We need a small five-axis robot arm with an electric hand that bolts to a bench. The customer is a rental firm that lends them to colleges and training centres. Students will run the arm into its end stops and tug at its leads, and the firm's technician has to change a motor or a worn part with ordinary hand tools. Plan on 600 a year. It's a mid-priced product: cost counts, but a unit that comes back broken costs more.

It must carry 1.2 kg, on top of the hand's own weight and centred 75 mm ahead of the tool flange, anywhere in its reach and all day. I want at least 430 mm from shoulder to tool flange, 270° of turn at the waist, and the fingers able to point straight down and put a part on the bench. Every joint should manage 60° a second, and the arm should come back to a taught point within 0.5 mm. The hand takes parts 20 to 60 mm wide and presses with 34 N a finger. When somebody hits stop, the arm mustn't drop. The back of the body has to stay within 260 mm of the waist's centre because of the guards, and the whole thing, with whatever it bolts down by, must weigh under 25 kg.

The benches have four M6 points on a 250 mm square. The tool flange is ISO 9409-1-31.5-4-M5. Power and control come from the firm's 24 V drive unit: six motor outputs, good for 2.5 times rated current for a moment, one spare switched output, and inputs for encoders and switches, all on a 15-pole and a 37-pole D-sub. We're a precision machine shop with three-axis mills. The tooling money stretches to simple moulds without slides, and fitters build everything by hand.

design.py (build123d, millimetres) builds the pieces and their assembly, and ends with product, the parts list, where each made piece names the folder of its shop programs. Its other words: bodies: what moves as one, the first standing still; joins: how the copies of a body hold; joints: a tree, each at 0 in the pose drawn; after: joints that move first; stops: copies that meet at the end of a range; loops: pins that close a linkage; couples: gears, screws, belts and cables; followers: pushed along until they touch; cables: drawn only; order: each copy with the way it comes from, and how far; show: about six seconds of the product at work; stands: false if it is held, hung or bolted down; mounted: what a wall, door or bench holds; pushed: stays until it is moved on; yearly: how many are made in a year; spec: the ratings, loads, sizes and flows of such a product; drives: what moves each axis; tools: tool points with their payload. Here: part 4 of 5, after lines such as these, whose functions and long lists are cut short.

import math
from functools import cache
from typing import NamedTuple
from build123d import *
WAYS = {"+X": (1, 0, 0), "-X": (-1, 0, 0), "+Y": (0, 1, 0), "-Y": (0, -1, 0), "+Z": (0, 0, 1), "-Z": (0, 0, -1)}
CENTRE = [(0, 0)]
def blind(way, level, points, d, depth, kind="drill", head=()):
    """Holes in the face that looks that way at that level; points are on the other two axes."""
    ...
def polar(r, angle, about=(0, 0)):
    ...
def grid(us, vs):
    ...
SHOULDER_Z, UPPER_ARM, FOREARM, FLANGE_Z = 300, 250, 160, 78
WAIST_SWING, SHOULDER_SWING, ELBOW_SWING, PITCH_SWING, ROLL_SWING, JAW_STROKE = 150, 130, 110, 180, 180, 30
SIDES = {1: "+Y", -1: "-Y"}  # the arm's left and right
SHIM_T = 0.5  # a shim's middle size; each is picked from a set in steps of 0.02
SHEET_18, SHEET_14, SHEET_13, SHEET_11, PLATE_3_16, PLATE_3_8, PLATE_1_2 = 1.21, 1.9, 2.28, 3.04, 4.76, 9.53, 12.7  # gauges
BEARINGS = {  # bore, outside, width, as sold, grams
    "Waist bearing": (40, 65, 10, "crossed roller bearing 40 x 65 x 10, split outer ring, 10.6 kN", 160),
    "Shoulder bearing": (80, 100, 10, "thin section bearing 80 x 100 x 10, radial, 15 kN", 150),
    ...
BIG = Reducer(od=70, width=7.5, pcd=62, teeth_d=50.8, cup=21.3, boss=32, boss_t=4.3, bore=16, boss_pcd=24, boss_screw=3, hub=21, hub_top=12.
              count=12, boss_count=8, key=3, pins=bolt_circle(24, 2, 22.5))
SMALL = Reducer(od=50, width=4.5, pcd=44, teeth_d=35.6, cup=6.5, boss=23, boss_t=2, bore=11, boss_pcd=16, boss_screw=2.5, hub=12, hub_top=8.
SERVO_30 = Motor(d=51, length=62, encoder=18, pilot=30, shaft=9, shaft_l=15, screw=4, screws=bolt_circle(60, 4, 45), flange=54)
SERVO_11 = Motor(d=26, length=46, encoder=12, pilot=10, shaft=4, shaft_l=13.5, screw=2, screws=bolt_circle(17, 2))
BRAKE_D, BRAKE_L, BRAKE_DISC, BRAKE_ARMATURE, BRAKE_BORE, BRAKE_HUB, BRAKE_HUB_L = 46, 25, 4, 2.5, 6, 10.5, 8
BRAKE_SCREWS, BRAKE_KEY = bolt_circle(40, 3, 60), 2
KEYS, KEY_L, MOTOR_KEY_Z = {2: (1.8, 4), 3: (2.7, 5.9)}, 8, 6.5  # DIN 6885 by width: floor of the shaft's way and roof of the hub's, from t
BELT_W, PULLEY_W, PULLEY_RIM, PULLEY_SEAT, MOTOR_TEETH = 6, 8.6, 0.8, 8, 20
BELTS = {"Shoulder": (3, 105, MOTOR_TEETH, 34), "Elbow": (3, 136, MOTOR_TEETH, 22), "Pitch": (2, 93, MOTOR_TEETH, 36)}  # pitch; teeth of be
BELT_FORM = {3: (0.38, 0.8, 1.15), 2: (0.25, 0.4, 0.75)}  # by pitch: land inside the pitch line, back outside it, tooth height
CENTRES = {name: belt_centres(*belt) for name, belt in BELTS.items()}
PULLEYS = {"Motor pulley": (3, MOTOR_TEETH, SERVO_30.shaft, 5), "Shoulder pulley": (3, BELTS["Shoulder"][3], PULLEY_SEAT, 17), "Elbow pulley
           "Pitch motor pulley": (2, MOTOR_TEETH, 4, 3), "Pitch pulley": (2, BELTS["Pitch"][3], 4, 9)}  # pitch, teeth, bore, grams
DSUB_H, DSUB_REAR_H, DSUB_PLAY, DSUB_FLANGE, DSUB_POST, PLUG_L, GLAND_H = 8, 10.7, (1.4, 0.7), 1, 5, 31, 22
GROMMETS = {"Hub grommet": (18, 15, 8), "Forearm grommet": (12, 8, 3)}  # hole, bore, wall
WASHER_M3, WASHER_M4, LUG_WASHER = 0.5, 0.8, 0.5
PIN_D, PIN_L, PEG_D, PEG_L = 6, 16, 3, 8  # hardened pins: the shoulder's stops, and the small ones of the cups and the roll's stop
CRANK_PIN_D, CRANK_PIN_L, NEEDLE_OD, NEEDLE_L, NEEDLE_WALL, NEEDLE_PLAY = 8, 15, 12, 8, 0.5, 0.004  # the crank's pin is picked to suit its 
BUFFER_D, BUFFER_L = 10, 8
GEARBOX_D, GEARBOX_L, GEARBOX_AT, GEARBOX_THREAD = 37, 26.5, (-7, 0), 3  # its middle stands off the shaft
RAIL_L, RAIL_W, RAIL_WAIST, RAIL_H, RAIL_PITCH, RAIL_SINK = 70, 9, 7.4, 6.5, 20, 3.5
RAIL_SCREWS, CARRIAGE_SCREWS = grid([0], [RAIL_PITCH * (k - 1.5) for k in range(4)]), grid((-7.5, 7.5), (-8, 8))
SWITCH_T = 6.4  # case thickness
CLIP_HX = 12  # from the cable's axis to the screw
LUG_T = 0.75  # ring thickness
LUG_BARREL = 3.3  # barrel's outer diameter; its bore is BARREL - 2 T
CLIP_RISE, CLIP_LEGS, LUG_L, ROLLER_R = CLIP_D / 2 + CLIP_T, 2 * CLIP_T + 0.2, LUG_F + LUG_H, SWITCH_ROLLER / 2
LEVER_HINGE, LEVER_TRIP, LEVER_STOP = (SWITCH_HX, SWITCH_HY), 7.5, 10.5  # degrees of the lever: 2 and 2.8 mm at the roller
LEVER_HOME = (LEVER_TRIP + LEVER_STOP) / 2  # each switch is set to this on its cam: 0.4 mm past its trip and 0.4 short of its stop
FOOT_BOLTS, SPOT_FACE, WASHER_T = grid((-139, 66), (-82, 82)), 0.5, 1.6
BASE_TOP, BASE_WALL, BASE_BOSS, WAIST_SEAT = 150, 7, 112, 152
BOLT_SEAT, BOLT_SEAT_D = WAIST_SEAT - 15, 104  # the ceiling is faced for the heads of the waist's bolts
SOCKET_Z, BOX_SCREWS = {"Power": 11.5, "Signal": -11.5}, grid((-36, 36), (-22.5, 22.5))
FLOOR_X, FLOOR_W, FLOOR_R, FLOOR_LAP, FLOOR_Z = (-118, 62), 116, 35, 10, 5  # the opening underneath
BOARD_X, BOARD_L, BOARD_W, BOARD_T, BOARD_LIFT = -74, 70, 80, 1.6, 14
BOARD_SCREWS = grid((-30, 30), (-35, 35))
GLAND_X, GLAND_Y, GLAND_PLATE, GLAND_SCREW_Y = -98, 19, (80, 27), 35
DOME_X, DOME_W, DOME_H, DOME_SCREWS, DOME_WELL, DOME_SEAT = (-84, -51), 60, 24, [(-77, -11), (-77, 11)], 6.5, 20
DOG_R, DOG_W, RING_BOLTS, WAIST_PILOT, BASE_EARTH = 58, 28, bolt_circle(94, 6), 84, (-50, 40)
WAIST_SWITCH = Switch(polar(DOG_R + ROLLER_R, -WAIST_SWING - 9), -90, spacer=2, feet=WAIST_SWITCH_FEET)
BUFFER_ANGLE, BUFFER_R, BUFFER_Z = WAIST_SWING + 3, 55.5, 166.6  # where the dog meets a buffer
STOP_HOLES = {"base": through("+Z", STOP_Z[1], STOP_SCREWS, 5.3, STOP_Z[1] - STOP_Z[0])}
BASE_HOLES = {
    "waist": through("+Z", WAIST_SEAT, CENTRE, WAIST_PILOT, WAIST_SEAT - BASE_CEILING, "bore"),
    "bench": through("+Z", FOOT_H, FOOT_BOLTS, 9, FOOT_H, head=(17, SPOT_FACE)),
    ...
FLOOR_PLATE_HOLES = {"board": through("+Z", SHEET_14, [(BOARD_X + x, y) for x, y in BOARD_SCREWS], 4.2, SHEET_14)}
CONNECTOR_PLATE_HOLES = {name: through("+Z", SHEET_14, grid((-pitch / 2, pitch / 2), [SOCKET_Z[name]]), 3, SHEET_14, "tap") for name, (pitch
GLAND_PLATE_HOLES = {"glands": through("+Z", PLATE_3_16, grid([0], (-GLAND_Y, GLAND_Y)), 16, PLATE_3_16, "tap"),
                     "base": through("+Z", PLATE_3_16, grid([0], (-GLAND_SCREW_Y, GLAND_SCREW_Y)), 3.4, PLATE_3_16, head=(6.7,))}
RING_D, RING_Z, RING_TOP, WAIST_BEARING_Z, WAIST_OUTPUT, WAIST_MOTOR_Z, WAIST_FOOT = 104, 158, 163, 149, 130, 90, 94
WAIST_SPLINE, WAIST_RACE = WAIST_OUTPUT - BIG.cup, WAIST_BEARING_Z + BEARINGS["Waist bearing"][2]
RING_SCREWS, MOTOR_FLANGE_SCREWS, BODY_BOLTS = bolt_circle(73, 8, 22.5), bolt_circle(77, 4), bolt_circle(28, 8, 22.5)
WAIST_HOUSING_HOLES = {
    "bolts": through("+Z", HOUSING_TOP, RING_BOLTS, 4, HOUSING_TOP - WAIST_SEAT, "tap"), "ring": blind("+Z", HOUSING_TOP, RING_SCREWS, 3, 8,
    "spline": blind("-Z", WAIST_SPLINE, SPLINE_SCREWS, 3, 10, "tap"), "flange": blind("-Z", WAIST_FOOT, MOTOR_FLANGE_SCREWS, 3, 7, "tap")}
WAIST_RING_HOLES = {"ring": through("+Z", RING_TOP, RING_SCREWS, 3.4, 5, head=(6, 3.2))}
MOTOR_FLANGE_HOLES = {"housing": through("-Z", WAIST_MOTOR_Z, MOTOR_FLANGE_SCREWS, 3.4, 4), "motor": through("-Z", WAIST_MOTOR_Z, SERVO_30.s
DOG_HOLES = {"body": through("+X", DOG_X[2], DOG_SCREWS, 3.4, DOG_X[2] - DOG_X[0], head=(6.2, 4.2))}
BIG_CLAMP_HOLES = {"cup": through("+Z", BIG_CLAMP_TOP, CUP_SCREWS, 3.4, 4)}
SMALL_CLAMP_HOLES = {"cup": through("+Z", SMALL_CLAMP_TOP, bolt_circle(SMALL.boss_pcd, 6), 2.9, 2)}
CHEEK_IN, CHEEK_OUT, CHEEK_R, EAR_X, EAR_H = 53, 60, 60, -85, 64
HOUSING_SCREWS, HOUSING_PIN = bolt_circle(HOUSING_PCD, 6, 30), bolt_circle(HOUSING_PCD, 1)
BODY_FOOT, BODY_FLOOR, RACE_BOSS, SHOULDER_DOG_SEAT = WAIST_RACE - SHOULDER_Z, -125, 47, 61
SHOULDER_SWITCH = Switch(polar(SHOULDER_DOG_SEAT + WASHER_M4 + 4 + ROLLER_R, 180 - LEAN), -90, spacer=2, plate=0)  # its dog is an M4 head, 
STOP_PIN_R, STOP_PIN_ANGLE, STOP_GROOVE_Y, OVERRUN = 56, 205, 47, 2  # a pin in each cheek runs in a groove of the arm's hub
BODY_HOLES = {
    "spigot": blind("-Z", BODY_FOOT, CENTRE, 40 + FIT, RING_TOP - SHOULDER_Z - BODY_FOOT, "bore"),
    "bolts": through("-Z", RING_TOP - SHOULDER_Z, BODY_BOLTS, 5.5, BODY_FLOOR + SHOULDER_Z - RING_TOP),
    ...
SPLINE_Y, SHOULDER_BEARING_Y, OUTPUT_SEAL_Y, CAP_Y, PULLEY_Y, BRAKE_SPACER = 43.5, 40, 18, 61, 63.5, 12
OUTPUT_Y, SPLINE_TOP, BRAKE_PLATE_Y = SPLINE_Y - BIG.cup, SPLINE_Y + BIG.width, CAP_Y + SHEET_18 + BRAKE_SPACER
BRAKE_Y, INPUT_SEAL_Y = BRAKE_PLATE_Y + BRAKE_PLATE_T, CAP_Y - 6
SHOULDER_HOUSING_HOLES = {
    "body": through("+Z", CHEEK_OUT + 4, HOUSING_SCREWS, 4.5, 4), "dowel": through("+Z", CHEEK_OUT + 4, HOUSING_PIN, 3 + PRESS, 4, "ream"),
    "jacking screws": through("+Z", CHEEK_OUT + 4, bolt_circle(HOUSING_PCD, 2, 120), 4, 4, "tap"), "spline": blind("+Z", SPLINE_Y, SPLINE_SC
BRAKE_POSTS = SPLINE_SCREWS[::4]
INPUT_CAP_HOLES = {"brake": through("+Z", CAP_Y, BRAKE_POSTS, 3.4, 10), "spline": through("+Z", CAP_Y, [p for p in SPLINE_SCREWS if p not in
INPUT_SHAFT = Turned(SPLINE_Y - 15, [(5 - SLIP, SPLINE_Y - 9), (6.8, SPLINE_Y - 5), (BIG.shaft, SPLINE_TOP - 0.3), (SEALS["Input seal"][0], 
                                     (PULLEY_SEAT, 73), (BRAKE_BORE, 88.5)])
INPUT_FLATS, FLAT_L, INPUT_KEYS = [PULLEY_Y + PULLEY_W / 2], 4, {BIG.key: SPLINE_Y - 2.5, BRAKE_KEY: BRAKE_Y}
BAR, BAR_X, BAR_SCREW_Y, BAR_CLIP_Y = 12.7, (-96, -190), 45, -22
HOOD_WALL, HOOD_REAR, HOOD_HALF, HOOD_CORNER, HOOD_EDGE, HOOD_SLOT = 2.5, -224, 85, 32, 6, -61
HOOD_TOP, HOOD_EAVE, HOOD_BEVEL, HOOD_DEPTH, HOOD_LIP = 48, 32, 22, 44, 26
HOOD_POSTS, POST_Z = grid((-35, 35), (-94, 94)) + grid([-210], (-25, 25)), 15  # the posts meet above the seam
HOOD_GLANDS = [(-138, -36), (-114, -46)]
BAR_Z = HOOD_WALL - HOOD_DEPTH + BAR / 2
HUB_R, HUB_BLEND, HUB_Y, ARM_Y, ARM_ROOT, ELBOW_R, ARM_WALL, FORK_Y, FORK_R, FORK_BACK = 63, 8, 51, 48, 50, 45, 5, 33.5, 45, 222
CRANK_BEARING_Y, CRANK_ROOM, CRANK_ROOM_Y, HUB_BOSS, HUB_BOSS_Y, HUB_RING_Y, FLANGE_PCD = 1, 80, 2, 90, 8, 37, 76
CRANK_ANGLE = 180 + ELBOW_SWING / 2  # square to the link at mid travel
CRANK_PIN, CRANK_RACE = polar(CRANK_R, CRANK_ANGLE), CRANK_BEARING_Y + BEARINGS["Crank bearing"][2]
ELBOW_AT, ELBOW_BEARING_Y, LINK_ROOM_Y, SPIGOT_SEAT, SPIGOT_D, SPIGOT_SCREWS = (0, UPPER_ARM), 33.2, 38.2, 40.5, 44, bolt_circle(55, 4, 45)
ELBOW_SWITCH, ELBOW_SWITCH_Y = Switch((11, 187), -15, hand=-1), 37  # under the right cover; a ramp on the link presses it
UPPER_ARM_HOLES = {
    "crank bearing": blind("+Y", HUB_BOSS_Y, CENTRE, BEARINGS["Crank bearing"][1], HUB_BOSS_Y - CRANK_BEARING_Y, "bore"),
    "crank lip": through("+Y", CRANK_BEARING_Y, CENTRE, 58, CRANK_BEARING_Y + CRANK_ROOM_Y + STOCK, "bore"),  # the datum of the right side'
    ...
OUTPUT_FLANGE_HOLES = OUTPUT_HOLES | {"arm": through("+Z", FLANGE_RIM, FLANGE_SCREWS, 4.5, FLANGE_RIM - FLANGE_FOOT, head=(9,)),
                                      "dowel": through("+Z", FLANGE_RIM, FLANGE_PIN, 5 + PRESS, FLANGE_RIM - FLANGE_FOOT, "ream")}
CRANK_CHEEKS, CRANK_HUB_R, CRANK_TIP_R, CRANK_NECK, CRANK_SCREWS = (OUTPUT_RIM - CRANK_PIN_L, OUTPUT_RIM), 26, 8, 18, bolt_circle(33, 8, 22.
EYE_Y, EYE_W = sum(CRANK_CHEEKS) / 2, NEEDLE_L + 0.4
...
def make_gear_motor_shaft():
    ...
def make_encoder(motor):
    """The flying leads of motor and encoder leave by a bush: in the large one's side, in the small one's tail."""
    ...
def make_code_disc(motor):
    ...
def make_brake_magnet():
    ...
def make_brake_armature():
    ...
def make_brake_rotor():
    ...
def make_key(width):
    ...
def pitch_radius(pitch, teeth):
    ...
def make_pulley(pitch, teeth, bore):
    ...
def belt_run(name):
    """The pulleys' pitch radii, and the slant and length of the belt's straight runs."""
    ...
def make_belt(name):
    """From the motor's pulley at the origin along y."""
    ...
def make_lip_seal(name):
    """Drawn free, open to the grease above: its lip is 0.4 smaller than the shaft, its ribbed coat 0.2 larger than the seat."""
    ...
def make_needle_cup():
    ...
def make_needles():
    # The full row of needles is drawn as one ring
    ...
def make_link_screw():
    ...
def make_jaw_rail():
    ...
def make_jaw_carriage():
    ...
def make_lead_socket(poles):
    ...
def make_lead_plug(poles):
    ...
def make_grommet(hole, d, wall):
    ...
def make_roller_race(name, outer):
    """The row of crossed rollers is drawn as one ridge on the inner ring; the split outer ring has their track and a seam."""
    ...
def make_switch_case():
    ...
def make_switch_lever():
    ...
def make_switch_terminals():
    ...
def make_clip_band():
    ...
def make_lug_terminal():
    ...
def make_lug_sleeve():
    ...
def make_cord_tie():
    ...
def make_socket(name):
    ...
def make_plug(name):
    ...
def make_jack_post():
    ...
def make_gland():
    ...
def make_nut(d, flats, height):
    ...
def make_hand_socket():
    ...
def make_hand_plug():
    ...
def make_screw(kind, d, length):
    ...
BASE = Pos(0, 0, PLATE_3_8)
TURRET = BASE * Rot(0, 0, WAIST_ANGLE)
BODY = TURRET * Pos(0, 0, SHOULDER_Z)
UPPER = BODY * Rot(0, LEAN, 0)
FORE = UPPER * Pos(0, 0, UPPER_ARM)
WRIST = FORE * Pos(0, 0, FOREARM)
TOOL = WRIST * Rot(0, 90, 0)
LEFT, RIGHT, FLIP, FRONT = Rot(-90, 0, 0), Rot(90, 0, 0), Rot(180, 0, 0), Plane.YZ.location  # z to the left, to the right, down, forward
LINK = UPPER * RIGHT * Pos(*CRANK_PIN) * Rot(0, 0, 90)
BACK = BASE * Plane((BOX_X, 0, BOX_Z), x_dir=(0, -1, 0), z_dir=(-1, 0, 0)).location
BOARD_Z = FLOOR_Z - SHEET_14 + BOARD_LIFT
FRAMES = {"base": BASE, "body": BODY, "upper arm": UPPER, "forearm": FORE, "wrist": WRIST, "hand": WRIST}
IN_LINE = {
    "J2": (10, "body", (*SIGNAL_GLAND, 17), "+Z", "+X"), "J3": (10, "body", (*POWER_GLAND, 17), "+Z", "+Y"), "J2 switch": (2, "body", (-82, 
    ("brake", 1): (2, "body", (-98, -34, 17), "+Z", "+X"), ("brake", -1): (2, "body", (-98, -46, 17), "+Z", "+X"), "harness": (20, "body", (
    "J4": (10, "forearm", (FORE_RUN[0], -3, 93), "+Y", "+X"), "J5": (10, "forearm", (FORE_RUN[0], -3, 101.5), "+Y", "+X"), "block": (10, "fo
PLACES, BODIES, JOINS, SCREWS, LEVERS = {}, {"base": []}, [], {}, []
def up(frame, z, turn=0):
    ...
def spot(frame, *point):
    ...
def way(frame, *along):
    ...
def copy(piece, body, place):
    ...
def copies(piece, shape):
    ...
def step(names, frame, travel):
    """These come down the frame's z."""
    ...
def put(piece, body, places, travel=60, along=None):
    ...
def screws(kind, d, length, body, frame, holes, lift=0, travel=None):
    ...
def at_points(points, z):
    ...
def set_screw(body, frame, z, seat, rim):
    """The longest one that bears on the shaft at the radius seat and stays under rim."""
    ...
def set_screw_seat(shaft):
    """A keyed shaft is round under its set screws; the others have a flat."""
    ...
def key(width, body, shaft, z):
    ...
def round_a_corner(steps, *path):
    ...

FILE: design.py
def group(name, steps, frame, travel):
    return [{"group": name, "steps": steps}, step(["@" + name], frame, travel)]


def pressed(steps, host, join="press"):
    JOINS.extend([name, host, join] for name in steps[0]["put"])
    return steps


def aside(steps, body, shift):
    """What is on that body so far is pushed out of the way for these steps."""
    return [s | {"aside": {name: shift for name in BODIES[body]}} for s in steps]


def last(piece):
    return f"{piece}-{len(PLACES[piece])}"


def in_line_plugs(body, *path):
    steps = []
    for poles, on, middle, along, across in IN_LINE.values():
        if on == body:
            place = FRAMES[body] * Plane(middle, WAYS[across], WAYS[along]).location
            steps.append({"put": [copy(f"Lead {half} {poles}", body, place) for half in ("socket", "plug")], "path": [way(FRAMES[body], *move) for move in path]})
    return steps


def cable_clip(body, place):
    steps = put("Cable clip", body, place * Pos(-CLIP_HX, 0)) + put("Washer M4", body, up(place, CLIP_LEGS))
    return steps + round_a_corner(screws("Cap screw", 4, 8, body, place, at_points(CENTRE, CLIP_LEGS + WASHER_M4)), way(place, 0, 0, 80), way(place, 0, 150, 0))


def earth_lug(body, place, *path):
    lug = {"put": [copy(piece, body, up(place, LUG_WASHER)) for piece in ("Earth lug", "Lug sleeve")], "path": list(path) or [way(place, 0, 0, 60)]}
    return [*put("Serrated washer", body, place), lug, *screws("Button screw", 3, 6, body, place, at_points(CENTRE, LUG_WASHER + LUG_T), travel=60)]


def bearing(name, place, inner, outer, along=None):
    """inner and outer: the body of each ring and the copy that it is pressed to, or None for a sliding fit."""
    rings = [copy(f"{name} {ring} ring", body, place) for ring, (body, _) in (("inner", inner), ("outer", outer))]
    JOINS.extend([ring, host, "press"] for ring, (_, host) in zip(rings, (inner, outer)) if host)
    return [step(rings, along or place, 50)]


def motor(name, body, rotor, place, along, travel, turn=0):
    parts = [copy(f"{name} case", body, place), copy(f"{name} armature", rotor, up(place, 0, turn))]
    if name != "Hand motor":
        parts += [copy(f"{name} encoder", body, place), copy(f"{name} code disc", rotor, place)]
    return [step(parts, along, travel)]


def cup_pins(body, place, output):
    """A round pin and a diamond pin, its lands across the line between them; both are pressed while an anvil reaches the output's back."""
    first, second = [up(place * Pos(x, y), -BIG.cup - PEG_L / 2, math.degrees(math.atan2(y, x))) for x, y in BIG.pins]
    return pressed(put("Hardened pin 3x8", body, first), output) + pressed(put("Diamond pin 3x8", body, second), output)


def flexspline(name, body, place, tail=None):
    """tail: the input shaft's tail bearing, its place and the shaft's body; it is pressed into the clamp on the bench."""
    size, piece, holes, length = {"Large": (BIG, "Large cup clamp", BIG_CLAMP_HOLES, 14)}.get(name, (SMALL, "Small cup clamp", SMALL_CLAMP_HOLES, 8))
    cup, clamp = put(f"{name} flexspline", body, place), put(piece, body, place)
    if tail:
        kind, seat, shaft = tail
        clamp = group(f"{body} cup clamp", clamp + bearing(kind, seat, (shaft, None), (body, last(piece))), place, 60)
    return cup + clamp + screws("Cap screw", size.boss_screw, length, body, place, holes["cup"])


def wave_generator(name, body, place, along=None):
    size = BIG if name == "Large" else SMALL
    steps = put(f"{name} wave generator", body, place, 40, along or place * FLIP)
    for turn in (0, 90) if size.key else (0,):
        steps += set_screw(body, up(place, 0, turn), set_screw_z(size), set_screw_seat(size.shaft), size.hub / 2)
    return steps


def pulley(piece, body, place):
    pitch, teeth, bore, _ = PULLEYS[piece]
    land, _, tooth = BELT_FORM[pitch]
    screw = set_screw(body, place, PULLEY_W / 2, set_screw_seat(bore), pitch_radius(pitch, teeth) - land - tooth - 0.1)
    return put(piece, body, place, 40) + round_a_corner(screw, way(place, 0, 22, 0), way(place, 0, 0, 60))


def pulley_turns(name):
    """How far each pulley is turned so that its grooves meet the belt's teeth."""
    pitch, (r1, r2, slant, run) = BELTS[name][0], belt_run(name)
    return slant + math.degrees(pitch / 2 / r1), slant - math.degrees((pitch / 2 - run) % pitch / r2)


def belt(name, body, frame):
    # An endless belt is not wound: it is slipped on with its motor's pulley, and the motor is drawn back in its slots
    return [{"put": [copy(f"{name} belt", body, frame * Pos(-CENTRES[name], 0, PULLEY_W / 2) * Rot(0, 0, -90))], "in_place": "wound"}]


def switch(axis, body, face, s, cam, at_home=True, plate="Switch plate"):
    """An axis's home switch on its plate and spacers; its lever follows the cam."""
    def lying(middle, thickness):
        return face * Pos(*s.point(0, 0), middle) * Rot(0, 0, s.turn) * Rot(0, 90 - 90 * s.hand, 0) * Pos(0, 0, -thickness / 2)
    case, pivot, press, steps = lying(s.middle(), SWITCH_T), Pos(*LEVER_HINGE, SWITCH_T / 2) * FLIP, LEVER_HOME * at_home, []
    parts = [copy("Home switch", body, case), copy("Switch lever", f"{axis} lever", up(case * pivot, 0, press) * pivot.inverse()), copy("Switch terminals", body, case)]
    LEVERS.append((f"{axis} lever", body, case * pivot, press, [parts[1], cam]))
    if s.plate:
        steps += put(plate, body, lying(s.plate / 2, s.plate), 30, up(face, 0, s.turn) * Rot(22, 0, 0)) + screws("Button screw", 3, 6, body, face, at_points(s.slots(), s.plate))
    if s.spacer:
        steps += put(f"Switch spacer {s.spacer}", body, [face * Pos(*p, s.plate) for p in s.screws()], 30)
    return [*steps, step(parts, face, 40), *screws("Pan screw", 2, (8 if s.plate else 10) + s.spacer, body, face, at_points(s.screws(), s.middle() + SWITCH_T / 2))]

def waist_steps():
    spline, cup, face = up(BASE, WAIST_SPLINE) * FLIP, up(TURRET, WAIST_SPLINE) * FLIP, up(BASE, WAIST_MOTOR_Z)
    return [
        *put("Waist housing", "base", BASE),
        *group("waist shaft", put("Waist shaft", "body", TURRET) + bearing("Waist bearing", up(BASE, WAIST_BEARING_Z), ("body", None), ("base", None)), BASE, 50),
        *put("Waist ring", "base", BASE), *screws("Cap screw", 3, 8, "base", BASE, WAIST_RING_HOLES["ring"]),
        *cup_pins("body", cup, "Waist shaft-1"), *flexspline("Large", "body", cup),
        *put("Large circular spline", "base", spline), *screws("Cap screw", 3, 16, "base", BASE, WAIST_HOUSING_HOLES["spline"], BIG.width),
        *group("waist motor", [
            *put("Motor flange", "base", BASE), *pressed(put("Lip seal", "base", up(BASE, WAIST_FOOT - 1)), "Motor flange-1"),
            *motor("Large motor", "base", "waist rotor", face, FLIP, 30), *screws("Cap screw", 4, 10, "base", BASE, at_points(SERVO_30.screws, WAIST_FOOT + 2)),
            *key(BIG.key, "waist rotor", face, MOTOR_KEY_Z), *wave_generator("Large", "waist rotor", spline)], FLIP, 40),
        *screws("Cap screw", 3, 10, "base", BASE, MOTOR_FLANGE_HOLES["housing"]),
        *put("Body", "body", BODY), *screws("Cap screw", 5, 20, "body", BODY, at_points(BODY_BOLTS, BODY_FLOOR), travel=200),
        *put("Waist dog", "body", TURRET, 30, TURRET * FRONT), *screws("Cap screw", 3, 20, "body", TURRET, DOG_HOLES["body"]),
        *switch("shoulder", "body", up(BODY * RIGHT, -CHEEK_IN), SHOULDER_SWITCH, "Cap screw M4x6-1")]


def wrist_steps():
    spline = up(TOOL, ROLL_SPLINE_Z) * FLIP
    return [
        *put("Wrist housing", "wrist", WRIST),
        *group("roll motor", [
            *put("Roll housing", "wrist", TOOL), *pressed(put("Roll seal", "wrist", up(TOOL, ROLL_SEAL_Z)), "Roll housing-1"),
            *motor("Small motor", "wrist", "roll rotor", up(TOOL, ROLL_MOTOR_Z), TOOL * FLIP, 40, 180),
            *screws("Cap screw", 2, 8, "wrist", TOOL, ROLL_HOUSING_HOLES["motor"]), *wave_generator("Roll", "roll rotor", spline)], TOOL, 80),
        *screws("Cap screw", 3, 10, "wrist", TOOL, ROLL_HOUSING_HOLES["wrist"]),
        *group("roll bearing", put("Roll sleeve", "hand", TOOL) + bearing("Roll bearing", up(TOOL, ROLL_BEARING_Z), ("wrist", None), ("hand", "Roll sleeve-1")), TOOL, 30),
        *put("Roll circular spline", "wrist", spline, 30, TOOL), *put("Roll shim", "wrist", up(TOOL, ROLL_RACE)),
        *put("Roll clamp", "wrist", TOOL), *screws("Countersunk screw", 3, 12, "wrist", TOOL, ROLL_CLAMP_HOLES["spline"], -0.1),
        *put("Stop ring", "stop ring", up(TOOL, STOP_RING_Z[0] + 0.08)),
        *group("tool flange", [
            *put("Tool flange", "hand", TOOL), *flexspline("Roll", "hand", spline),
            *pressed(put("Hardened pin 3x8", "hand", TOOL * seats(TOOL_FLANGE_HOLES["stop"], -TOOL_FLANGE_HOLES["stop"].depth)[0]), "Tool flange-1")], TOOL, 30),
        *screws("Flat screw", 2, 12, "hand", TOOL, TOOL_FLANGE_HOLES["sleeve"], -0.05),
        *bearing("Pitch bearing", up(WRIST * LEFT, PITCH_BEARING_Y), ("forearm", None), ("wrist", "Wrist housing-1")),
        *put("Pitch housing", "forearm", WRIST * LEFT)]


def forearm_steps():
    side, (motor_turn, turn) = WRIST * LEFT, pulley_turns("Pitch")
    drive = up(side, 0, -90)
    shaft, motor_axis = up(drive, 0, turn), drive * Pos(-CENTRES["Pitch"], 0)
    block, mount, elbow, clip = up(FORE * FRONT, BLOCK_X), up(motor_axis, 0, 90), FORE * LEFT, FORE * Pos(FORE_CLIP[0], -INNER_Y, FORE_CLIP[1]) * LEFT
    by_window = [way(FORE, 0, 6, 0), way(FORE, 11, 0, 18), way(FORE, 0, -40, 0)]
    return [
        *put("Forearm", "forearm", FORE), *pressed(put("Forearm grommet", "forearm", FORE * seats(FOREARM_HOLES["leads"])[0]), "Forearm-1", "snap"),
        *earth_lug("forearm", FORE * Pos(FOREARM_HOLES["earth"].mouths[0]) * up(RIGHT, FORE_WALL, -140), way(FORE, 0, -30, 12), way(FORE, 0, -50, 0)),
        *round_a_corner(put("Cable clip", "forearm", clip * Pos(-CLIP_HX, 0)), *by_window), *round_a_corner(put("Washer M4", "forearm", up(clip, CLIP_LEGS)), *by_window),
        *screws("Cap screw", 4, 8, "forearm", clip, at_points(CENTRE, CLIP_LEGS + WASHER_M4), travel=80),
        *in_line_plugs("forearm", (10, 0, 0), (0, -60, 0)),
        *group("spigot bearing", put("Spigot clamp", "upper arm", elbow) + bearing("Spigot bearing", up(elbow, SPIGOT_RACE), ("upper arm", None), ("forearm", None)), elbow, 30),
        *put("Elbow retainer", "forearm", up(elbow, HUB_SEAT)), *screws("Countersunk screw", 3, 10, "forearm", up(elbow, HUB_SEAT), ELBOW_RETAINER_HOLES["forearm"]),
        *group("pitch motor", [
            *put("Pitch motor mount", "forearm", mount), *motor("Small motor", "forearm", "pitch rotor", up(mount, PITCH_MOTOR_Y), FORE * RIGHT, 40, motor_turn - 90),
            *screws("Cap screw", 2, 6, "forearm", mount, MOUNT_HOLES["motor"]), *pulley("Pitch motor pulley", "pitch rotor", up(motor_axis, PITCH_PULLEY_Y, motor_turn))], side, 70),
        *put("Washer M3", "forearm", [mount * Pos(*p, MOUNT_TOP) for p in MOUNT_SCREWS]), *screws("Cap screw", 3, 16, "forearm", mount, at_points(MOUNT_SCREWS, MOUNT_TOP + WASHER_M3)),
        *group("wrist", wrist_steps(), FORE * RIGHT, 80),
        *screws("Button screw", 3, 8, "forearm", FORE, FOREARM_HOLES["pitch"]), *screws("Button screw", 3, 6, "forearm", FORE, FOREARM_HOLES["accessory"]),
        *pressed(put("Dowel 3x12", "forearm", [FORE * seat for seat in seats(FOREARM_HOLES["cheek pins"], -4.5)]), "Forearm-1"),
        *bearing("Bearing 6803", up(side, -CHEEK_Y - 5), ("wrist", "Wrist housing-1"), ("forearm", None), FORE * RIGHT),
        *group("wrist cheek", put("Wrist cheek", "forearm", FORE) + put("Pitch shim", "forearm", up(side, -CHEEK_Y - 5 - SHIM_T)), FORE * RIGHT, 30),
        *screws("Cap screw", 4, 12, "forearm", FORE, WRIST_CHEEK_HOLES["forearm"]),
        *flexspline("Pitch", "wrist", up(side, PITCH_SPLINE_Y), ("Bearing 683", up(side, PITCH_SHAFT.start), "pitch input")),
        *put("Pitch circular spline", "forearm", up(side, PITCH_SPLINE_Y)),
        *group("pitch shaft", put("Pitch shaft", "pitch input", shaft) + wave_generator("Pitch", "pitch input", up(shaft, PITCH_SPLINE_Y)), side, 40),
        *group("pitch cap", put("Pitch cap", "forearm", side) + pressed(put("Pitch seal", "forearm", up(side, PITCH_SEAL_Y) * FLIP), "Pitch cap-1"), side, 40),
        *screws("Cap screw", 3, 20, "forearm", side, PITCH_CAP_HOLES["spline"]), *bearing("Bearing 684", up(side, PITCH_INPUT_Y), ("pitch input", None), ("forearm", None)),
        *put("Pitch retainer", "forearm", up(side, PITCH_RETAINER_Y)), *screws("Pan screw", 2, 5, "forearm", side, PITCH_CAP_HOLES["retainer"], SHEET_18),
        *put("Pitch pulley spacer", "pitch input", up(shaft, PITCH_RETAINER_Y)),
        *pulley("Pitch pulley", "pitch input", up(shaft, PITCH_PULLEY_Y)), *belt("Pitch", "forearm", up(drive, PITCH_PULLEY_Y)),
        *put("Belt cover", "forearm", up(FORE * LEFT, FORE_Y, 180)), *put("Wire cover", "forearm", up(FORE * RIGHT, FORE_Y)),
        *[s for point, length in zip(OVAL_SCREWS, (30, 20)) for s in screws("Button screw", 3, length, "forearm", up(FORE * LEFT, FORE_Y, 180), at_points([point], BELT_COVER_H))],
        *screws("Button screw", 3, 12, "forearm", FORE * RIGHT, at_points(OVAL_SCREWS, FORE_Y + WIRE_COVER_H)),
        *switch("pitch", "forearm", block, PITCH_SWITCH, "Roll sleeve-1"), *switch("roll", "forearm", block, ROLL_SWITCH, "Roll sleeve-1"),
        {"put": [copy("Cable tie", "forearm", FORE * Pos(CORD_X, 0, BLOCK_Z[0] + COVER_WALL + 2.7) * RIGHT)], "in_place": "tied"},  # the hand cord's pull ends on the cover
        *put("Switch cover", "forearm", block), *screws("Button screw", 3, 25, "forearm", block, at_points(BLOCK_SCREWS, BLOCK_H))]


def arm_steps():
    left, right = UPPER * LEFT, UPPER * RIGHT
    spigot, hub, crank = FORE * LEFT, up(FORE * RIGHT, 0, CRANK_ANGLE), up(right, 0, CRANK_ANGLE)
    steps = put("Upper arm", "upper arm", UPPER) + pressed(put("Hub grommet", "upper arm", UPPER * seats(UPPER_ARM_HOLES["harness"])[0]), "Upper arm-1", "snap")
    steps += put("Washer M4", "upper arm", UPPER * seats(UPPER_ARM_HOLES["dog"])[0]) + screws("Cap screw", 4, 6, "upper arm", UPPER, UPPER_ARM_HOLES["dog"], WASHER_M4)
    for mouth in UPPER_ARM_HOLES["clips"].mouths:
        steps += cable_clip("upper arm", UPPER * Pos(mouth) * LEFT)
    steps += earth_lug("upper arm", UPPER * Pos(UPPER_ARM_HOLES["earth"].mouths[0]) * LEFT * Rot(0, 0, 180))
    steps += group("forearm", forearm_steps(), UPPER, 110)
    steps += put("Elbow spigot", "upper arm", spigot) + screws("Cap screw", 3, 10, "upper arm", spigot, ELBOW_SPIGOT_HOLES["arm"])
    steps += screws("Cap screw", 3, 25, "upper arm", spigot, ELBOW_SPIGOT_HOLES["clamp"])
    steps += group("elbow hub", [
        *put("Elbow hub", "forearm", hub), *bearing("Elbow bearing", up(hub, ELBOW_BEARING_Y), ("forearm", "Elbow hub-1"), ("upper arm", "Upper arm-1"), hub * FLIP),
        *put("Elbow shim", "forearm", up(hub, ELBOW_SHIM_Y), 20, hub * FLIP), *put("Hub spacer", "forearm", hub, 20, hub * FLIP)], hub, 40)
    steps += screws("Countersunk screw", 4, 16, "forearm", hub, ELBOW_HUB_HOLES["forearm"])
    # Link, needles, shims, crank and pin are put together on the bench, and threaded in under the hub's ring
    needles = [copy("Needle bearing cup", "link", up(LINK, EYE_Y - NEEDLE_L / 2)), copy("Needle bearing rollers", "crank", up(LINK, EYE_Y - NEEDLE_L / 2))]
    JOINS.extend([[needles[0], "Elbow link-1", "press"], ["Elbow link-1", "Link bearing outer ring-1", "stake"]])
    steps += [{"group": "link", "steps": [
        *put("Elbow link", "link", LINK), step(needles, LINK, 20), *bearing("Link bearing", LINK * Pos(UPPER_ARM, 0, HUB_FACE), ("forearm", None), ("link", "Elbow link-1"), left),
        *put("Link shim", "crank", up(LINK, LINK_LOW[0]) * FLIP, 20), *put("Link shim", "crank", up(LINK, LINK_LOW[1]), 20),
        *put("Crank", "crank", crank, 70, UPPER * FRONT), *pressed(put("Crank pin", "crank", up(LINK, CRANK_CHEEKS[0]), 30), "Crank-1")]},
        {"put": ["@link"], "path": [way(right, *move) for move in ((0, 0, 13.5), (0, 88, 0), (0, 0, 5), (0, 8, 0), (0, 0, 60))]}]
    steps += bearing("Crank bearing", up(left, CRANK_BEARING_Y), ("crank", None), ("upper arm", None))
    steps += cup_pins("crank", up(crank, SPLINE_Y), "Crank-1")
    end = up(crank, -CRANK_RACE) * FLIP
    steps += put("Crank plate", "crank", end) + screws("Countersunk screw", 3, 10, "crank", end, CRANK_PLATE_HOLES["crank"])
    steps += pressed(put("Dowel 5x10", "upper arm", UPPER * seats(UPPER_ARM_HOLES["flange pin"], -5)[0]), "Upper arm-1")
    steps += group("output flange", put("Output flange", "upper arm", left) + cup_pins("upper arm", up(left, SPLINE_Y), "Output flange-1"), left, 60)
    steps += screws("Countersunk screw", 4, 16, "upper arm", left, OUTPUT_FLANGE_HOLES["arm"])
    steps += put("Link screw", "forearm", LINK * Pos(UPPER_ARM, 0, HUB_FACE + BEARINGS["Link bearing"][2]))
    steps += switch("elbow", "upper arm", up(right, ELBOW_SWITCH_Y), ELBOW_SWITCH, "Elbow link-1")
    for side in (left, right):
        steps += bearing("Shoulder bearing", up(side, SHOULDER_BEARING_Y), ("body", None), ("upper arm", "Upper arm-1"))
    for side, cover, y in ((1, "Arm cover", -ARM_Y - SHEET_13), (-1, "Link cover", ARM_Y)):
        steps += put(cover, "upper arm", up(right, y), 30, left if side > 0 else right) + screws("Button screw", 3, 8, "upper arm", UPPER, UPPER_ARM_HOLES["cover", side], SHEET_13)
    return steps


def cartridge_steps(name, side, output, output_frame):
    """The reducer, motor, belt and brake on one side of the shoulder."""
    frame, (motor_turn, turn) = BODY * (LEFT if side > 0 else RIGHT), pulley_turns(name)
    shaft, rotor, inputs = up(frame, 0, turn), f"{name.lower()} rotor", f"{name.lower()} input"
    motor_axis, brake = frame * Pos(-CENTRES[name], 0), up(frame, BRAKE_Y)
    return [
        *pressed(put("Hardened pin", "body", BODY * seats(BODY_HOLES["stop", side], STOP_GROOVE_Y + 0.5 - CHEEK_OUT)[0]), "Body-1"),
        *pressed(put("Dowel 3x12", "body", frame * Pos(*HOUSING_PIN[0], CHEEK_IN)), "Body-1"),
        # The shim is chosen to take the play out of the arm's two bearings
        *group(f"{name.lower()} housing", [
            *put("Shoulder housing", "body", frame), *pressed(put("Output seal", "body", up(frame, OUTPUT_SEAL_Y), 30, frame * FLIP), last("Shoulder housing")),
            *put("Shoulder shim", "body", up(frame, SHOULDER_BEARING_Y + 10), 50, frame * FLIP)], frame, 60),
        *screws("Cap screw", 4, 10, "body", frame, SHOULDER_HOUSING_HOLES["body"]),
        *flexspline("Large", output, up(output_frame, SPLINE_Y), ("Bearing 685", up(frame, INPUT_SHAFT.start), inputs)),
        *put("Large circular spline", "body", up(frame, SPLINE_Y)),
        *group(f"{inputs} shaft", [
            *put("Input shaft", inputs, shaft), *key(BIG.key, inputs, shaft, INPUT_KEYS[BIG.key]), *wave_generator("Large", inputs, up(shaft, SPLINE_TOP) * FLIP, frame * FLIP)], frame, 50),
        *group(f"{inputs} cap", put("Input cap", "body", frame) + pressed(put("Input seal", "body", up(frame, INPUT_SEAL_Y) * FLIP), last("Input cap")), frame, 50),
        *screws("Cap screw", 3, 20, "body", frame, INPUT_CAP_HOLES["spline"]), *bearing("Bearing 688", up(frame, CAP_Y - 5), (inputs, None), ("body", None)),
        *put("Input retainer", "body", up(frame, CAP_Y)), *put("Pulley spacer", inputs, up(shaft, CAP_Y)), *pulley(f"{name} pulley", inputs, up(shaft, PULLEY_Y)),
        *group(f"{name.lower()} motor", [
            *put("Motor plate", "body", up(BODY * RIGHT, -CHEEK_OUT - SHEET_11 if side > 0 else CHEEK_OUT)),
            *motor("Large motor", "body", rotor, up(motor_axis, CHEEK_OUT, 90 * side), frame * FLIP, 30, motor_turn + 180 - 90 * side),
            *screws("Cap screw", 4, 8, "body", motor_axis, at_points(SERVO_30.screws, CHEEK_OUT + SHEET_11)),
            *key(BIG.key, rotor, up(motor_axis, CHEEK_OUT, motor_turn + 180), MOTOR_KEY_Z), *pulley("Motor pulley", rotor, up(motor_axis, PULLEY_Y, motor_turn))], frame, 120),
        *screws("Cap screw", 4, 10, "body", BODY, BODY_HOLES["plate", side], SHEET_11), *belt(name, "body", up(frame, PULLEY_Y)),
        *key(BRAKE_KEY, inputs, shaft, BRAKE_Y), *put("Spacer", "body", [frame * Pos(*p, CAP_Y + SHEET_18) for p in BRAKE_POSTS]),
        *put("Brake plate", "body", up(frame, BRAKE_PLATE_Y)), *screws("Cap screw", 3, 40, "body", frame, at_points(BRAKE_POSTS, BRAKE_Y)),
        step([copy("Brake magnet", "body", brake), copy("Brake armature", "body", brake), copy("Brake rotor", inputs, up(shaft, BRAKE_Y, 180))], frame, 30),
        *screws("Button screw", 3, 30, "body", brake, at_points(BRAKE_SCREWS, BRAKE_L))]


def hood_steps():
    """For service the upper half lifts off and the lower one is let down round the neck, which frees belts, brakes and motors."""
    under = BODY * FLIP
    return [
        *put("Cross bar", "body", [BODY * Pos(x, 0, BAR_Z) for x in BAR_X], 30, under),
        *[s for side, w in SIDES.items() for s in screws("Cap screw", 4, 10, "body", BODY, blind(w, side * CHEEK_OUT, grid(BAR_X, [BAR_Z]), 4, 0), SHEET_11)],
        *cable_clip("body", BODY * Pos(BAR_X[0], BAR_CLIP_Y, BAR_Z + BAR / 2) * Rot(0, 0, 90)),
        *earth_lug("body", BODY * Pos(BAR_X[0], -BAR_SCREW_Y, BAR_Z + BAR / 2) * Rot(0, 0, 200)),
        *in_line_plugs("body", (0, 0, 80)),
        # It goes on before the base does; a spare one is sprung round the neck from behind, which no step shows
        *group("lower hood", [
            *put("Lower hood", "body", under), *put("Gland", "body", [BODY * Pos(*p, -HOOD_DEPTH) * FLIP for p in HOOD_GLANDS]),
            *put("Gland nut", "body", [BODY * Pos(*p, HOOD_WALL - HOOD_DEPTH) for p in HOOD_GLANDS])], under, 320),
        *screws("Pan screw", 3, 8, "body", under, at_points(grid(BAR_X, (-BAR_SCREW_Y, BAR_SCREW_Y)), HOOD_DEPTH)),
        {"put": [copy("Upper hood", "body", BODY)], "path": [way(UPPER, 0, 0, 80), way(BODY, -160, 0, 0)]},
        *screws("Tapping screw", 2.9, 13, "body", under, at_points(HOOD_POSTS, HOOD_WALL - POST_Z), travel=90)]


def buffer_place(side):
    (x, y), (u, v) = buffer_seat(), polar(1, BUFFER_ANGLE - 90)
    return BASE * Plane((x, side * y, BUFFER_Z), z_dir=(u, side * v, 0)).location

def base_steps():
    top, floor = up(BASE, BASE_TOP), up(BASE, FLOOR_Z - SHEET_14)
    glands, board = top * Pos(GLAND_X, 0), BASE * Pos(BOARD_X, 0, BOARD_Z)
    steps = group("base", [
        *put("Base", "base", BASE), *switch("waist", "base", top, WAIST_SWITCH, "Waist dog-1", at_home=False, plate="Waist switch plate"),
        *put("Waist stop", "base", BASE), *screws("Cap screw", 5, 20, "base", BASE, STOP_HOLES["base"]),
        *pressed(put("Buffer", "base", [buffer_place(side) for side in SIDES], 20, BASE), "Waist stop-1", "glue"),
        *earth_lug("base", BASE * Pos(seats(BASE_HOLES["earth"])[0].position) * RIGHT * Rot(0, 0, 90)),
        *put("Switch dome", "base", top), *screws("Pan screw", 3, 25, "base", top, at_points(DOME_SCREWS, DOME_SEAT)),
        *put("Gland plate", "base", glands), *screws("Countersunk screw", 3, 12, "base", glands, GLAND_PLATE_HOLES["base"]),
        *put("Gland", "base", [glands * seat for seat in seats(GLAND_PLATE_HOLES["glands"])])], FLIP, 190)
    steps += screws("Cap screw", 4, 20, "base", BASE, blind("-Z", BOLT_SEAT, RING_BOLTS, 4, 0))
    steps += put("Connector plate", "base", BACK) + screws("Pan screw", 3, 8, "base", BASE, BASE_HOLES["connectors"], SHEET_14)
    for name, holes in CONNECTOR_PLATE_HOLES.items():
        socket = BACK * Pos(0, SOCKET_Z[name], SHEET_14)
        steps += put(f"{name} socket", "base", socket) + put("Jack post", "base", [BACK * seat for seat in seats(holes, DSUB_FLANGE)])
        steps += put(f"{name} plug", "base", up(socket, DSUB_FLANGE + DSUB_POST)) + screws("Cap screw", 3, 6, "base", BACK, holes, DSUB_FLANGE + DSUB_POST + 2)
    steps += group("floor", [
        *put("Floor plate", "base", floor), *pressed(put("Standoff", "base", [floor * seat for seat in seats(FLOOR_PLATE_HOLES["board"], -SHEET_14)], 20, FLIP), "Floor plate-1"),
        *put("Junction board", "base", board), *screws("Cap screw", 3, 6, "base", board, at_points(BOARD_SCREWS, BOARD_T))], FLIP, 40)
    steps += screws("Button screw", 3, 6, "base", BASE, BASE_HOLES["floor"], SHEET_14)
    for side, name in ((-1, "Right"), (1, "Left")):
        steps += put(f"{name} access cover", "base", BASE, 40, LEFT if side > 0 else RIGHT) + screws("Pan screw", 3, 8, "base", BASE, BASE_HOLES["access", side], 2)
    steps += put("Bench plate", "base", Location(), 30, FLIP)
    for side in SIDES:
        holes = BASE_HOLES["bench"]._replace(mouths=[mouth for mouth in BASE_HOLES["bench"].mouths if mouth.Y * side > 0])
        for fastener in (put("Washer M8", "base", [BASE * seat for seat in seats(holes)]), screws("Cap screw", 8, 25, "base", BASE, holes, WASHER_T)):
            steps += round_a_corner(fastener, [0, 0, 35], [0, side * 200, 0])
    return steps


def hand_steps():
    jaws, socket = (("left jaw", TOOL), ("right jaw", up(TOOL, 0, 180))), up(TOOL, HAND_SOCKET_Z) * Rot(0, 90, 0)
    hand = put("Hand guide", "hand", TOOL)
    # The pinion's D bore carries the torque; retaining compound keeps it in its place
    hand += group("hand motor", [
        *motor("Hand motor", "hand", "pinion", up(TOOL, GUIDE_Z), TOOL, 30), *pressed(put("Pinion", "pinion", TOOL), "Hand motor armature-1", "glue")], TOOL * FLIP, 30)
    hand += screws("Cap screw", 3, 8, "hand", TOOL, HAND_GUIDE_HOLES["motor"])
    for body, frame in jaws:  # each rack is laid into mesh in plain sight, with its jaw fully open
        rail = frame * Pos(RAIL_X, 0, RAIL_Z)
        hand += [step([copy("Jaw rail", "hand", rail), copy("Jaw carriage", body, rail * Pos(0, CARRIAGE_Y))], TOOL, 30)]
        for x, y in RAIL_SCREWS:
            over_gearbox = body == "right jaw" and abs(y) < GEARBOX_D / 2
            screw = screws("Cap screw", 3, 6 if over_gearbox else 8, "hand", rail, at_points([(x, y)], RAIL_H - RAIL_SINK))
            hand += aside(screw, body, way(frame, 0, -JAW_STROKE, 0)) if y > 0 else screw
        hand += put("Rack", body, frame, 30) + put("Jaw", body, frame) + screws("Button screw", 3, 8, body, frame, JAW_HOLES["rack"], travel=60)
        hand += put("Front spacer", "hand", frame * Pos(*FRONT_SCREWS[1], GUIDE_TOP), 20, frame * LEFT)
    front = put("Hand front", "hand", TOOL)  # it goes over the jaws when half a turn of the pinion has half closed them
    hand += [front[0] | {"aside": {name: way(frame, 0, -math.pi * PINION_R, 0) for body, frame in jaws for name in BODIES[body]}}]
    hand += screws("Cap screw", 2.5, 20, "hand", TOOL, HAND_FRONT_HOLES["guide"], FRONT_Z[0] - GUIDE_Z)
    hand += put("Hand pillar", "hand", [TOOL * Pos(*p, GUIDE_Z) * FLIP for p in GUIDE_SCREWS])
    hand += group("hand base", put("Hand base", "hand", TOOL) + pressed(put("Dowel 5x10", "hand", TOOL * Pos(*TOOL_PIN[0], FLANGE_Z - 5)), "Hand base-1"), TOOL * FLIP, 30)
    hand += screws("Cap screw", 3, 50, "hand", TOOL, blind("-Z", HAND_BACK, GUIDE_SCREWS, 3, 0))
    hand += group("lower hand cover", [
        *put("Lower hand cover", "hand", TOOL), *put("Hand socket", "hand", up(socket, HAND_H / 2 + SHEET_18)),
        *put("Socket nut", "hand", up(socket, HAND_H / 2, 30) * FLIP, 20)], socket, 40)
    hand += put("Upper hand cover", "hand", jaws[1][1], 40, socket * FLIP)
    for side, w in SIDES.items():
        hand += screws("Pan screw", 2.5, 5, "hand", TOOL, blind(w, side * HAND_W / 2, grid((HAND_SCREW_X, -HAND_SCREW_X), HAND_SCREW_Z), 2.5, 0), SHEET_18)
    steps = group("hand", hand, TOOL, 30) + screws("Cap screw", 2.5, 10, "hand", TOOL, HAND_BASE_HOLES["flange"], travel=22)
    for body, frame in jaws:
        steps += put("Finger", body, frame, 20, frame * LEFT) + screws("Pan screw", 3, 10, body, frame, FINGER_HOLES["jaw"])
    return steps + put("Hand plug", "hand", up(socket, HAND_H / 2 + SHEET_18), 20)


ORDER = [*waist_steps(), *group("arm", arm_steps(), BODY, 150),
         *cartridge_steps("Shoulder", 1, "upper arm", UPPER * LEFT), *cartridge_steps("Elbow", -1, "crank", up(UPPER * RIGHT, 0, CRANK_ANGLE)),
         *hood_steps(), *base_steps(), *hand_steps()]


# ---- Cables
def way_points(legs):
    return [(body, Vector(spot(FRAMES[body], *p))) for body, *points in legs for p in points]


def cable(d, stops, finish):
    return {"d": d, "finish": finish, "through": [[body, [round(v, 2) for v in p], [round(v, 3) for v in along.normalized()]] for body, p, along in stops]}


def lead(d, *legs, finish="grey rubber"):
    """A cable along straight runs, bent at each corner to a good three diameters; a leg is a body and points on it."""
    points = way_points(legs)
    stops = [(*points[0], points[1][1] - points[0][1])]
    for (_, a), (body, p), (_, b) in zip(points, points[1:], points[2:]):
        come, go = (p - a).normalized(), (b - p).normalized()
        back = max(3.25 * d * math.tan(math.radians(come.get_angle(go)) / 2), 1)
        stops += [(body, p - come * back, come), (body, p + go * back, go)]
    return cable(d, stops + [(*points[-1], points[-1][1] - points[-2][1])], finish)


def to_lug(body):
    """The last straight run of an earth wire, into that body's lug."""
    place = next(place for k, place in enumerate(PLACES["Earth lug"], 1) if f"Earth lug-{k}" in BODIES[body])
    return [spot(FRAMES[body].inverse() * place, x, 0, LUG_BARREL / 2) for x in (LUG_L + 11, LUG_L - 5)]


def curled(d, r, turns, start, end, *legs):
    """A curled cord that winds about a curve; start and end are a body, a point and the cord's way there."""
    points = way_points(legs)
    axis, count = Edge.make_spline([p for _, p in points]), round(4 * turns)
    stops = []
    for k in range(count + 1):
        along = axis % (k / count)
        side = along.cross(Vector(0, 0, 1)).normalized()
        out = side * math.cos(k * math.pi / 2) + along.cross(side) * math.sin(k * math.pi / 2)
        stops.append((points[0 if k < count / 2 else -1][0], axis @ (k / count) + out * r, along.cross(out) * 2 * math.pi * r + along * axis.length / turns))
    first, last = [(body, Vector(spot(FRAMES[body], *p)), Vector(way(FRAMES[body], *along))) for body, p, along in (start, end)]
    return cable(d, [first, *stops, last], "black rubber")


if __name__ == "__main__":
    assembly = Compound(children=[
        *copies("Waist housing", make_waist_housing()),  # Waist housing
        *copies("Waist shaft", make_waist_shaft()),  # Waist shaft
        *copies("Waist ring", make_waist_ring()),  # Waist ring
        *copies("Large cup clamp", make_large_cup_clamp()),  # Large cup clamp
        *copies("Motor flange", make_motor_flange()),  # Motor flange
        *copies("Body", make_body()),  # Body
        *copies("Waist dog", make_waist_dog()),  # Waist dog
        *copies("Upper arm", make_upper_arm()),  # Upper arm
        *copies("Forearm", make_forearm()),  # Forearm
        *copies("Wrist housing", make_wrist_housing()),  # Wrist housing
        *copies("Roll housing", make_roll_housing()),  # Roll housing
        *copies("Roll sleeve", make_roll_sleeve()),  # Roll sleeve
        *copies("Roll clamp", make_roll_clamp()),  # Roll clamp
        *copies("Tool flange", make_tool_flange()),  # Tool flange
        *copies("Small cup clamp", make_small_cup_clamp()),  # Small cup clamp
        *copies("Pitch housing", make_pitch_housing()),  # Pitch housing
        *copies("Wrist cheek", make_wrist_cheek()),  # Wrist cheek
        *copies("Pitch shaft", make_pitch_shaft()),  # Pitch shaft
        *copies("Pitch cap", make_pitch_cap()),  # Pitch cap
        *copies("Belt cover", make_belt_cover()),  # Belt cover
        *copies("Wire cover", make_wire_cover()),  # Wire cover
        *copies("Switch cover", make_switch_cover()),  # Switch cover
        *copies("Elbow hub", make_elbow_hub()),  # Elbow hub
        *copies("Elbow link", make_elbow_link()),  # Elbow link
        *copies("Crank", make_crank()),  # Crank
        *copies("Arm cover", make_arm_cover()),  # Arm cover
        *copies("Link cover", make_link_cover()),  # Link cover
        *copies("Shoulder housing", make_shoulder_housing()),  # Shoulder housing
        *copies("Input shaft", make_input_shaft()),  # Input shaft
        *copies("Input cap", make_input_cap()),  # Input cap
        *copies("Motor plate", make_motor_plate()),  # Motor plate
        *copies("Brake plate", make_brake_plate()),  # Brake plate
        *copies("Cross bar", make_cross_bar()),  # Cross bar
        *copies("Lower hood", make_lower_hood()),  # Lower hood
        *copies("Upper hood", make_upper_hood()),  # Upper hood
        *copies("Base", make_base()),  # Base
        *copies("Switch dome", make_switch_dome()),  # Switch dome
        *copies("Gland plate", make_gland_plate()),  # Gland plate
        *copies("Connector plate", make_connector_plate()),  # Connector plate
        *copies("Floor plate", make_floor_plate()),  # Floor plate
        *copies("Junction board", make_junction_board()),  # Junction board
        *copies("Right access cover", make_right_access_cover()),  # Right access cover
        *copies("Left access cover", make_left_access_cover()),  # Left access cover
        *copies("Bench plate", make_bench_plate()),  # Bench plate
        *copies("Hand guide", make_hand_guide()),  # Hand guide
        *copies("Pinion", make_pinion()),  # Pinion
        *copies("Hand front", make_hand_front()),  # Hand front
        *copies("Jaw", make_jaw()),  # Jaw
        *copies("Rack", make_rack()),  # Rack
        *copies("Hand base", make_hand_base()),  # Hand base
        *copies("Lower hand cover", make_lower_hand_cover()),  # Lower hand cover
        *copies("Upper hand cover", make_upper_hand_cover()),  # Upper hand cover
        *copies("Finger", make_finger()),  # Finger
        *copies("Output flange", make_output_flange()),  # Output flange
        *copies("Crank plate", make_crank_plate()),  # Crank plate
        *copies("Hub spacer", make_hub_spacer()),  # Hub spacer
        *copies("Elbow spigot", make_elbow_spigot()),  # Elbow spigot
        *copies("Spigot clamp", make_spigot_clamp()),  # Spigot clamp
        *copies("Elbow retainer", make_elbow_retainer()),  # Elbow retainer
        *copies("Input retainer", make_input_retainer()),  # Input retainer
        *copies("Pitch retainer", make_pitch_retainer()),  # Pitch retainer
        *copies("Pitch motor mount", make_pitch_motor_mount()),  # Pitch motor mount
        *copies("Stop ring", make_stop_ring()),  # Stop ring
        *copies("Waist stop", make_waist_stop()),  # Waist stop
        *copies("Switch plate", make_switch_plate()),  # Switch plate
        *copies("Waist switch plate", make_waist_switch_plate()),  # Waist switch plate
        *copies("Waist bearing inner ring", make_roller_race("Waist bearing", outer=False)),  # Waist bearing inner ring
        *copies("Waist bearing outer ring", make_roller_race("Waist bearing", outer=True)),  # Waist bearing outer ring
        *copies("Large flexspline", make_flexspline(BIG)),  # Large flexspline
        *copies("Large circular spline", make_circular_spline(BIG)),  # Large circular spline
        *copies("Lip seal", make_lip_seal("Lip seal")),  # Lip seal
        *copies("Output seal", make_lip_seal("Output seal")),  # Output seal
        *copies("Input seal", make_lip_seal("Input seal")),  # Input seal
        *copies("Pitch seal", make_lip_seal("Pitch seal")),  # Pitch seal
        *copies("Roll seal", make_lip_seal("Roll seal")),  # Roll seal
        *copies("Large motor case", make_motor_case(SERVO_30)),  # Large motor case
        *copies("Large motor armature", make_armature(SERVO_30)),  # Large motor armature
        *copies("Large motor encoder", make_encoder(SERVO_30)),  # Large motor encoder
        *copies("Large motor code disc", make_code_disc(SERVO_30)),  # Large motor code disc
        *copies("Key 3x8", make_key(3)),  # Key 3x8
        *copies("Large wave generator", make_wave_generator(BIG)),  # Large wave generator
        *copies("Home switch", make_switch_case()),  # Home switch
        *copies("Switch lever", make_switch_lever()),  # Switch lever
        *copies("Switch terminals", make_switch_terminals()),  # Switch terminals
        *copies("Hub grommet", make_grommet(*GROMMETS["Hub grommet"])),  # Hub grommet
        *copies("Washer M4", tube(4.3, 9, WASHER_M4)),  # Washer M4
        *copies("Washer M3", tube(3.2, 7, WASHER_M3)),  # Washer M3
        *copies("Cable clip", make_clip_band()),  # Cable clip
        *copies("Serrated washer", tube(3.2, 6, LUG_WASHER)),  # Serrated washer
        *copies("Earth lug", make_lug_terminal()),  # Earth lug
        *copies("Lug sleeve", make_lug_sleeve()),  # Lug sleeve
        *copies("Forearm grommet", make_grommet(*GROMMETS["Forearm grommet"])),  # Forearm grommet
        *copies("Small motor case", make_motor_case(SERVO_11)),  # Small motor case
        *copies("Small motor armature", make_armature(SERVO_11)),  # Small motor armature
        *copies("Small motor encoder", make_encoder(SERVO_11)),  # Small motor encoder
        *copies("Small motor code disc", make_code_disc(SERVO_11)),  # Small motor code disc
        *copies("Pitch motor pulley", make_pulley(*PULLEYS["Pitch motor pulley"][:3])),  # Pitch motor pulley
        *copies("Roll wave generator", make_wave_generator(SMALL)),  # Roll wave generator
        *copies("Roll bearing inner ring", make_race("Roll bearing", outer=False)),  # Roll bearing inner ring
        *copies("Roll bearing outer ring", make_race("Roll bearing", outer=True)),  # Roll bearing outer ring
        *copies("Roll circular spline", make_circular_spline(SMALL)),  # Roll circular spline
        *copies("Roll flexspline", make_flexspline(SMALL)),  # Roll flexspline
        *copies("Pitch bearing inner ring", make_race("Pitch bearing", outer=False)),  # Pitch bearing inner ring
        *copies("Pitch bearing outer ring", make_race("Pitch bearing", outer=True)),  # Pitch bearing outer ring
        *copies("Dowel 3x12", make_dowel(3, 12)),  # Dowel 3x12
        *copies("Bearing 6803 inner ring", make_race("Bearing 6803", outer=False)),  # Bearing 6803 inner ring
        *copies("Bearing 6803 outer ring", make_race("Bearing 6803", outer=True)),  # Bearing 6803 outer ring
        *copies("Pitch flexspline", make_flexspline(SMALL)),  # Pitch flexspline
        *copies("Pitch circular spline", make_circular_spline(SMALL)),  # Pitch circular spline
        *copies("Bearing 683 inner ring", make_race("Bearing 683", outer=False)),  # Bearing 683 inner ring
        *copies("Bearing 683 outer ring", make_race("Bearing 683", outer=True)),  # Bearing 683 outer ring
        *copies("Pitch wave generator", make_wave_generator(SMALL)),  # Pitch wave generator
        *copies("Bearing 684 inner ring", make_race("Bearing 684", outer=False)),  # Bearing 684 inner ring
        *copies("Bearing 684 outer ring", make_race("Bearing 684", outer=True)),  # Bearing 684 outer ring
        *copies("Pitch pulley", make_pulley(*PULLEYS["Pitch pulley"][:3])),  # Pitch pulley
        *copies("Pitch belt", make_belt("Pitch")),  # Pitch belt
        *copies("Switch spacer 2", tube(2.2, 4, 2)),  # Switch spacer 2
        *copies("Switch spacer 8", tube(2.2, 4, 8)),  # Switch spacer 8
        *copies("Cable tie", make_cord_tie()),  # Cable tie
        *copies("Elbow bearing inner ring", make_roller_race("Elbow bearing", outer=False)),  # Elbow bearing inner ring
        *copies("Elbow bearing outer ring", make_roller_race("Elbow bearing", outer=True)),  # Elbow bearing outer ring
        *copies("Spigot bearing inner ring", make_race("Spigot bearing", outer=False)),  # Spigot bearing inner ring
        *copies("Spigot bearing outer ring", make_race("Spigot bearing", outer=True)),  # Spigot bearing outer ring
        *copies("Crank bearing inner ring", make_roller_race("Crank bearing", outer=False)),  # Crank bearing inner ring
        *copies("Crank bearing outer ring", make_roller_race("Crank bearing", outer=True)),  # Crank bearing outer ring
        *copies("Hardened pin", make_dowel(PIN_D, PIN_L)),  # Hardened pin
        *copies("Hardened pin 3x8", make_dowel(PEG_D, PEG_L)),  # Hardened pin 3x8
        *copies("Diamond pin 3x8", make_diamond_pin()),  # Diamond pin 3x8
        *copies("Crank pin", make_dowel(CRANK_PIN_D, CRANK_PIN_L)),  # Crank pin
        *copies("Needle bearing cup", make_needle_cup()),  # Needle bearing cup
        *copies("Needle bearing rollers", make_needles()),  # Needle bearing rollers
        *copies("Link shim", tube(CRANK_PIN_D + 0.1, 14, SHIM_T)),  # Link shim
        *copies("Link screw", make_link_screw()),  # Link screw
        *copies("Link bearing inner ring", make_ball_race(outer=False)),  # Link bearing inner ring
        *copies("Link bearing outer ring", make_ball_race(outer=True)),  # Link bearing outer ring
        *copies("Shoulder bearing inner ring", make_race("Shoulder bearing", outer=False)),  # Shoulder bearing inner ring
        *copies("Shoulder bearing outer ring", make_race("Shoulder bearing", outer=True)),  # Shoulder bearing outer ring
        *copies("Shoulder shim", tube(80.1, 84.5, SHIM_T)),  # Shoulder shim
        *copies("Elbow shim", tube(HUB_D + 0.1, HUB_D + 4, SHIM_T)),  # Elbow shim
        *copies("Pitch shim", tube(22, 25.8, SHIM_T)),  # Pitch shim
        *copies("Roll shim", tube(50.1, 54, SHIM_T)),  # Roll shim
        *copies("Buffer", make_dowel(BUFFER_D, BUFFER_L)),  # Buffer
        *copies("Pulley spacer", tube(8.1, 10, PULLEY_Y - CAP_Y)),  # Pulley spacer
        *copies("Pitch pulley spacer", tube(4.1, 5.5, PITCH_PULLEY_Y - PITCH_RETAINER_Y)),  # Pitch pulley spacer
        *copies("Bearing 685 inner ring", make_race("Bearing 685", outer=False)),  # Bearing 685 inner ring
        *copies("Bearing 685 outer ring", make_race("Bearing 685", outer=True)),  # Bearing 685 outer ring
        *copies("Bearing 688 inner ring", make_race("Bearing 688", outer=False)),  # Bearing 688 inner ring
        *copies("Bearing 688 outer ring", make_race("Bearing 688", outer=True)),  # Bearing 688 outer ring
        *copies("Shoulder pulley", make_pulley(*PULLEYS["Shoulder pulley"][:3])),  # Shoulder pulley
        *copies("Motor pulley", make_pulley(*PULLEYS["Motor pulley"][:3])),  # Motor pulley
        *copies("Shoulder belt", make_belt("Shoulder")),  # Shoulder belt
        *copies("Key 2x8", make_key(2)),  # Key 2x8
        *copies("Spacer", tube(3.2, 6, BRAKE_SPACER)),  # Spacer
        *copies("Brake magnet", make_brake_magnet()),  # Brake magnet
        *copies("Brake armature", make_brake_armature()),  # Brake armature
        *copies("Brake rotor", make_brake_rotor()),  # Brake rotor
        *copies("Elbow pulley", make_pulley(*PULLEYS["Elbow pulley"][:3])),  # Elbow pulley
        *copies("Elbow belt", make_belt("Elbow")),  # Elbow belt
        *copies("Gland", make_gland()),  # Gland
        *copies("Gland nut", make_nut(16, 19, 5)),  # Gland nut
        *copies("Power socket", make_socket("Power")),  # Power socket
        *copies("Jack post", make_jack_post()),  # Jack post
        *copies("Power plug", make_plug("Power")),  # Power plug
        *copies("Signal socket", make_socket("Signal")),  # Signal socket
        *copies("Signal plug", make_plug("Signal")),  # Signal plug
        *copies("Standoff", tube(3, 4.2, BOARD_LIFT)),  # Standoff
        *copies("Washer M8", tube(8.4, 16, WASHER_T)),  # Washer M8
        *copies("Hand motor case", make_gear_motor_case()),  # Hand motor case
        *copies("Hand motor armature", make_gear_motor_shaft()),  # Hand motor armature
        *copies("Hand pillar", tube(3.2, PILLAR_D, PILLAR_L)),  # Hand pillar
        *copies("Front spacer", tube(2.7, 5, FRONT_SPACER_L)),  # Front spacer
        *copies("Jaw rail", make_jaw_rail()),  # Jaw rail
        *copies("Jaw carriage", make_jaw_carriage()),  # Jaw carriage
        *copies("Dowel 5x10", make_dowel(5, 10)),  # Dowel 5x10
        *copies("Hand socket", make_hand_socket()),  # Hand socket
        *copies("Socket nut", make_nut(8, 10, 2.5)),  # Socket nut
        *copies("Hand plug", make_hand_plug()),  # Hand plug
        *copies("Lead socket 2", make_lead_socket(2)),  # Lead socket 2
        *copies("Lead plug 2", make_lead_plug(2)),  # Lead plug 2
        *copies("Lead socket 10", make_lead_socket(10)),  # Lead socket 10
        *copies("Lead plug 10", make_lead_plug(10)),  # Lead plug 10
        *copies("Lead socket 20", make_lead_socket(20)),  # Lead socket 20
        *copies("Lead plug 20", make_lead_plug(20)),  # Lead plug 20
        *copies("Button screw M3x12", make_screw("Button screw", 3, 12)),  # Button screw M3x12
        *copies("Button screw M3x20", make_screw("Button screw", 3, 20)),  # Button screw M3x20
        *copies("Button screw M3x25", make_screw("Button screw", 3, 25)),  # Button screw M3x25
        *copies("Button screw M3x30", make_screw("Button screw", 3, 30)),  # Button screw M3x30
        *copies("Button screw M3x6", make_screw("Button screw", 3, 6)),  # Button screw M3x6
        *copies("Button screw M3x8", make_screw("Button screw", 3, 8)),  # Button screw M3x8
        *copies("Cap screw M2.5x10", make_screw("Cap screw", 2.5, 10)),  # Cap screw M2.5x10
        *copies("Cap screw M2.5x20", make_screw("Cap screw", 2.5, 20)),  # Cap screw M2.5x20
        *copies("Cap screw M2.5x8", make_screw("Cap screw", 2.5, 8)),  # Cap screw M2.5x8
        *copies("Cap screw M2x6", make_screw("Cap screw", 2, 6)),  # Cap screw M2x6
        *copies("Cap screw M2x8", make_screw("Cap screw", 2, 8)),  # Cap screw M2x8
        *copies("Cap screw M3x10", make_screw("Cap screw", 3, 10)),  # Cap screw M3x10
        *copies("Cap screw M3x14", make_screw("Cap screw", 3, 14)),  # Cap screw M3x14
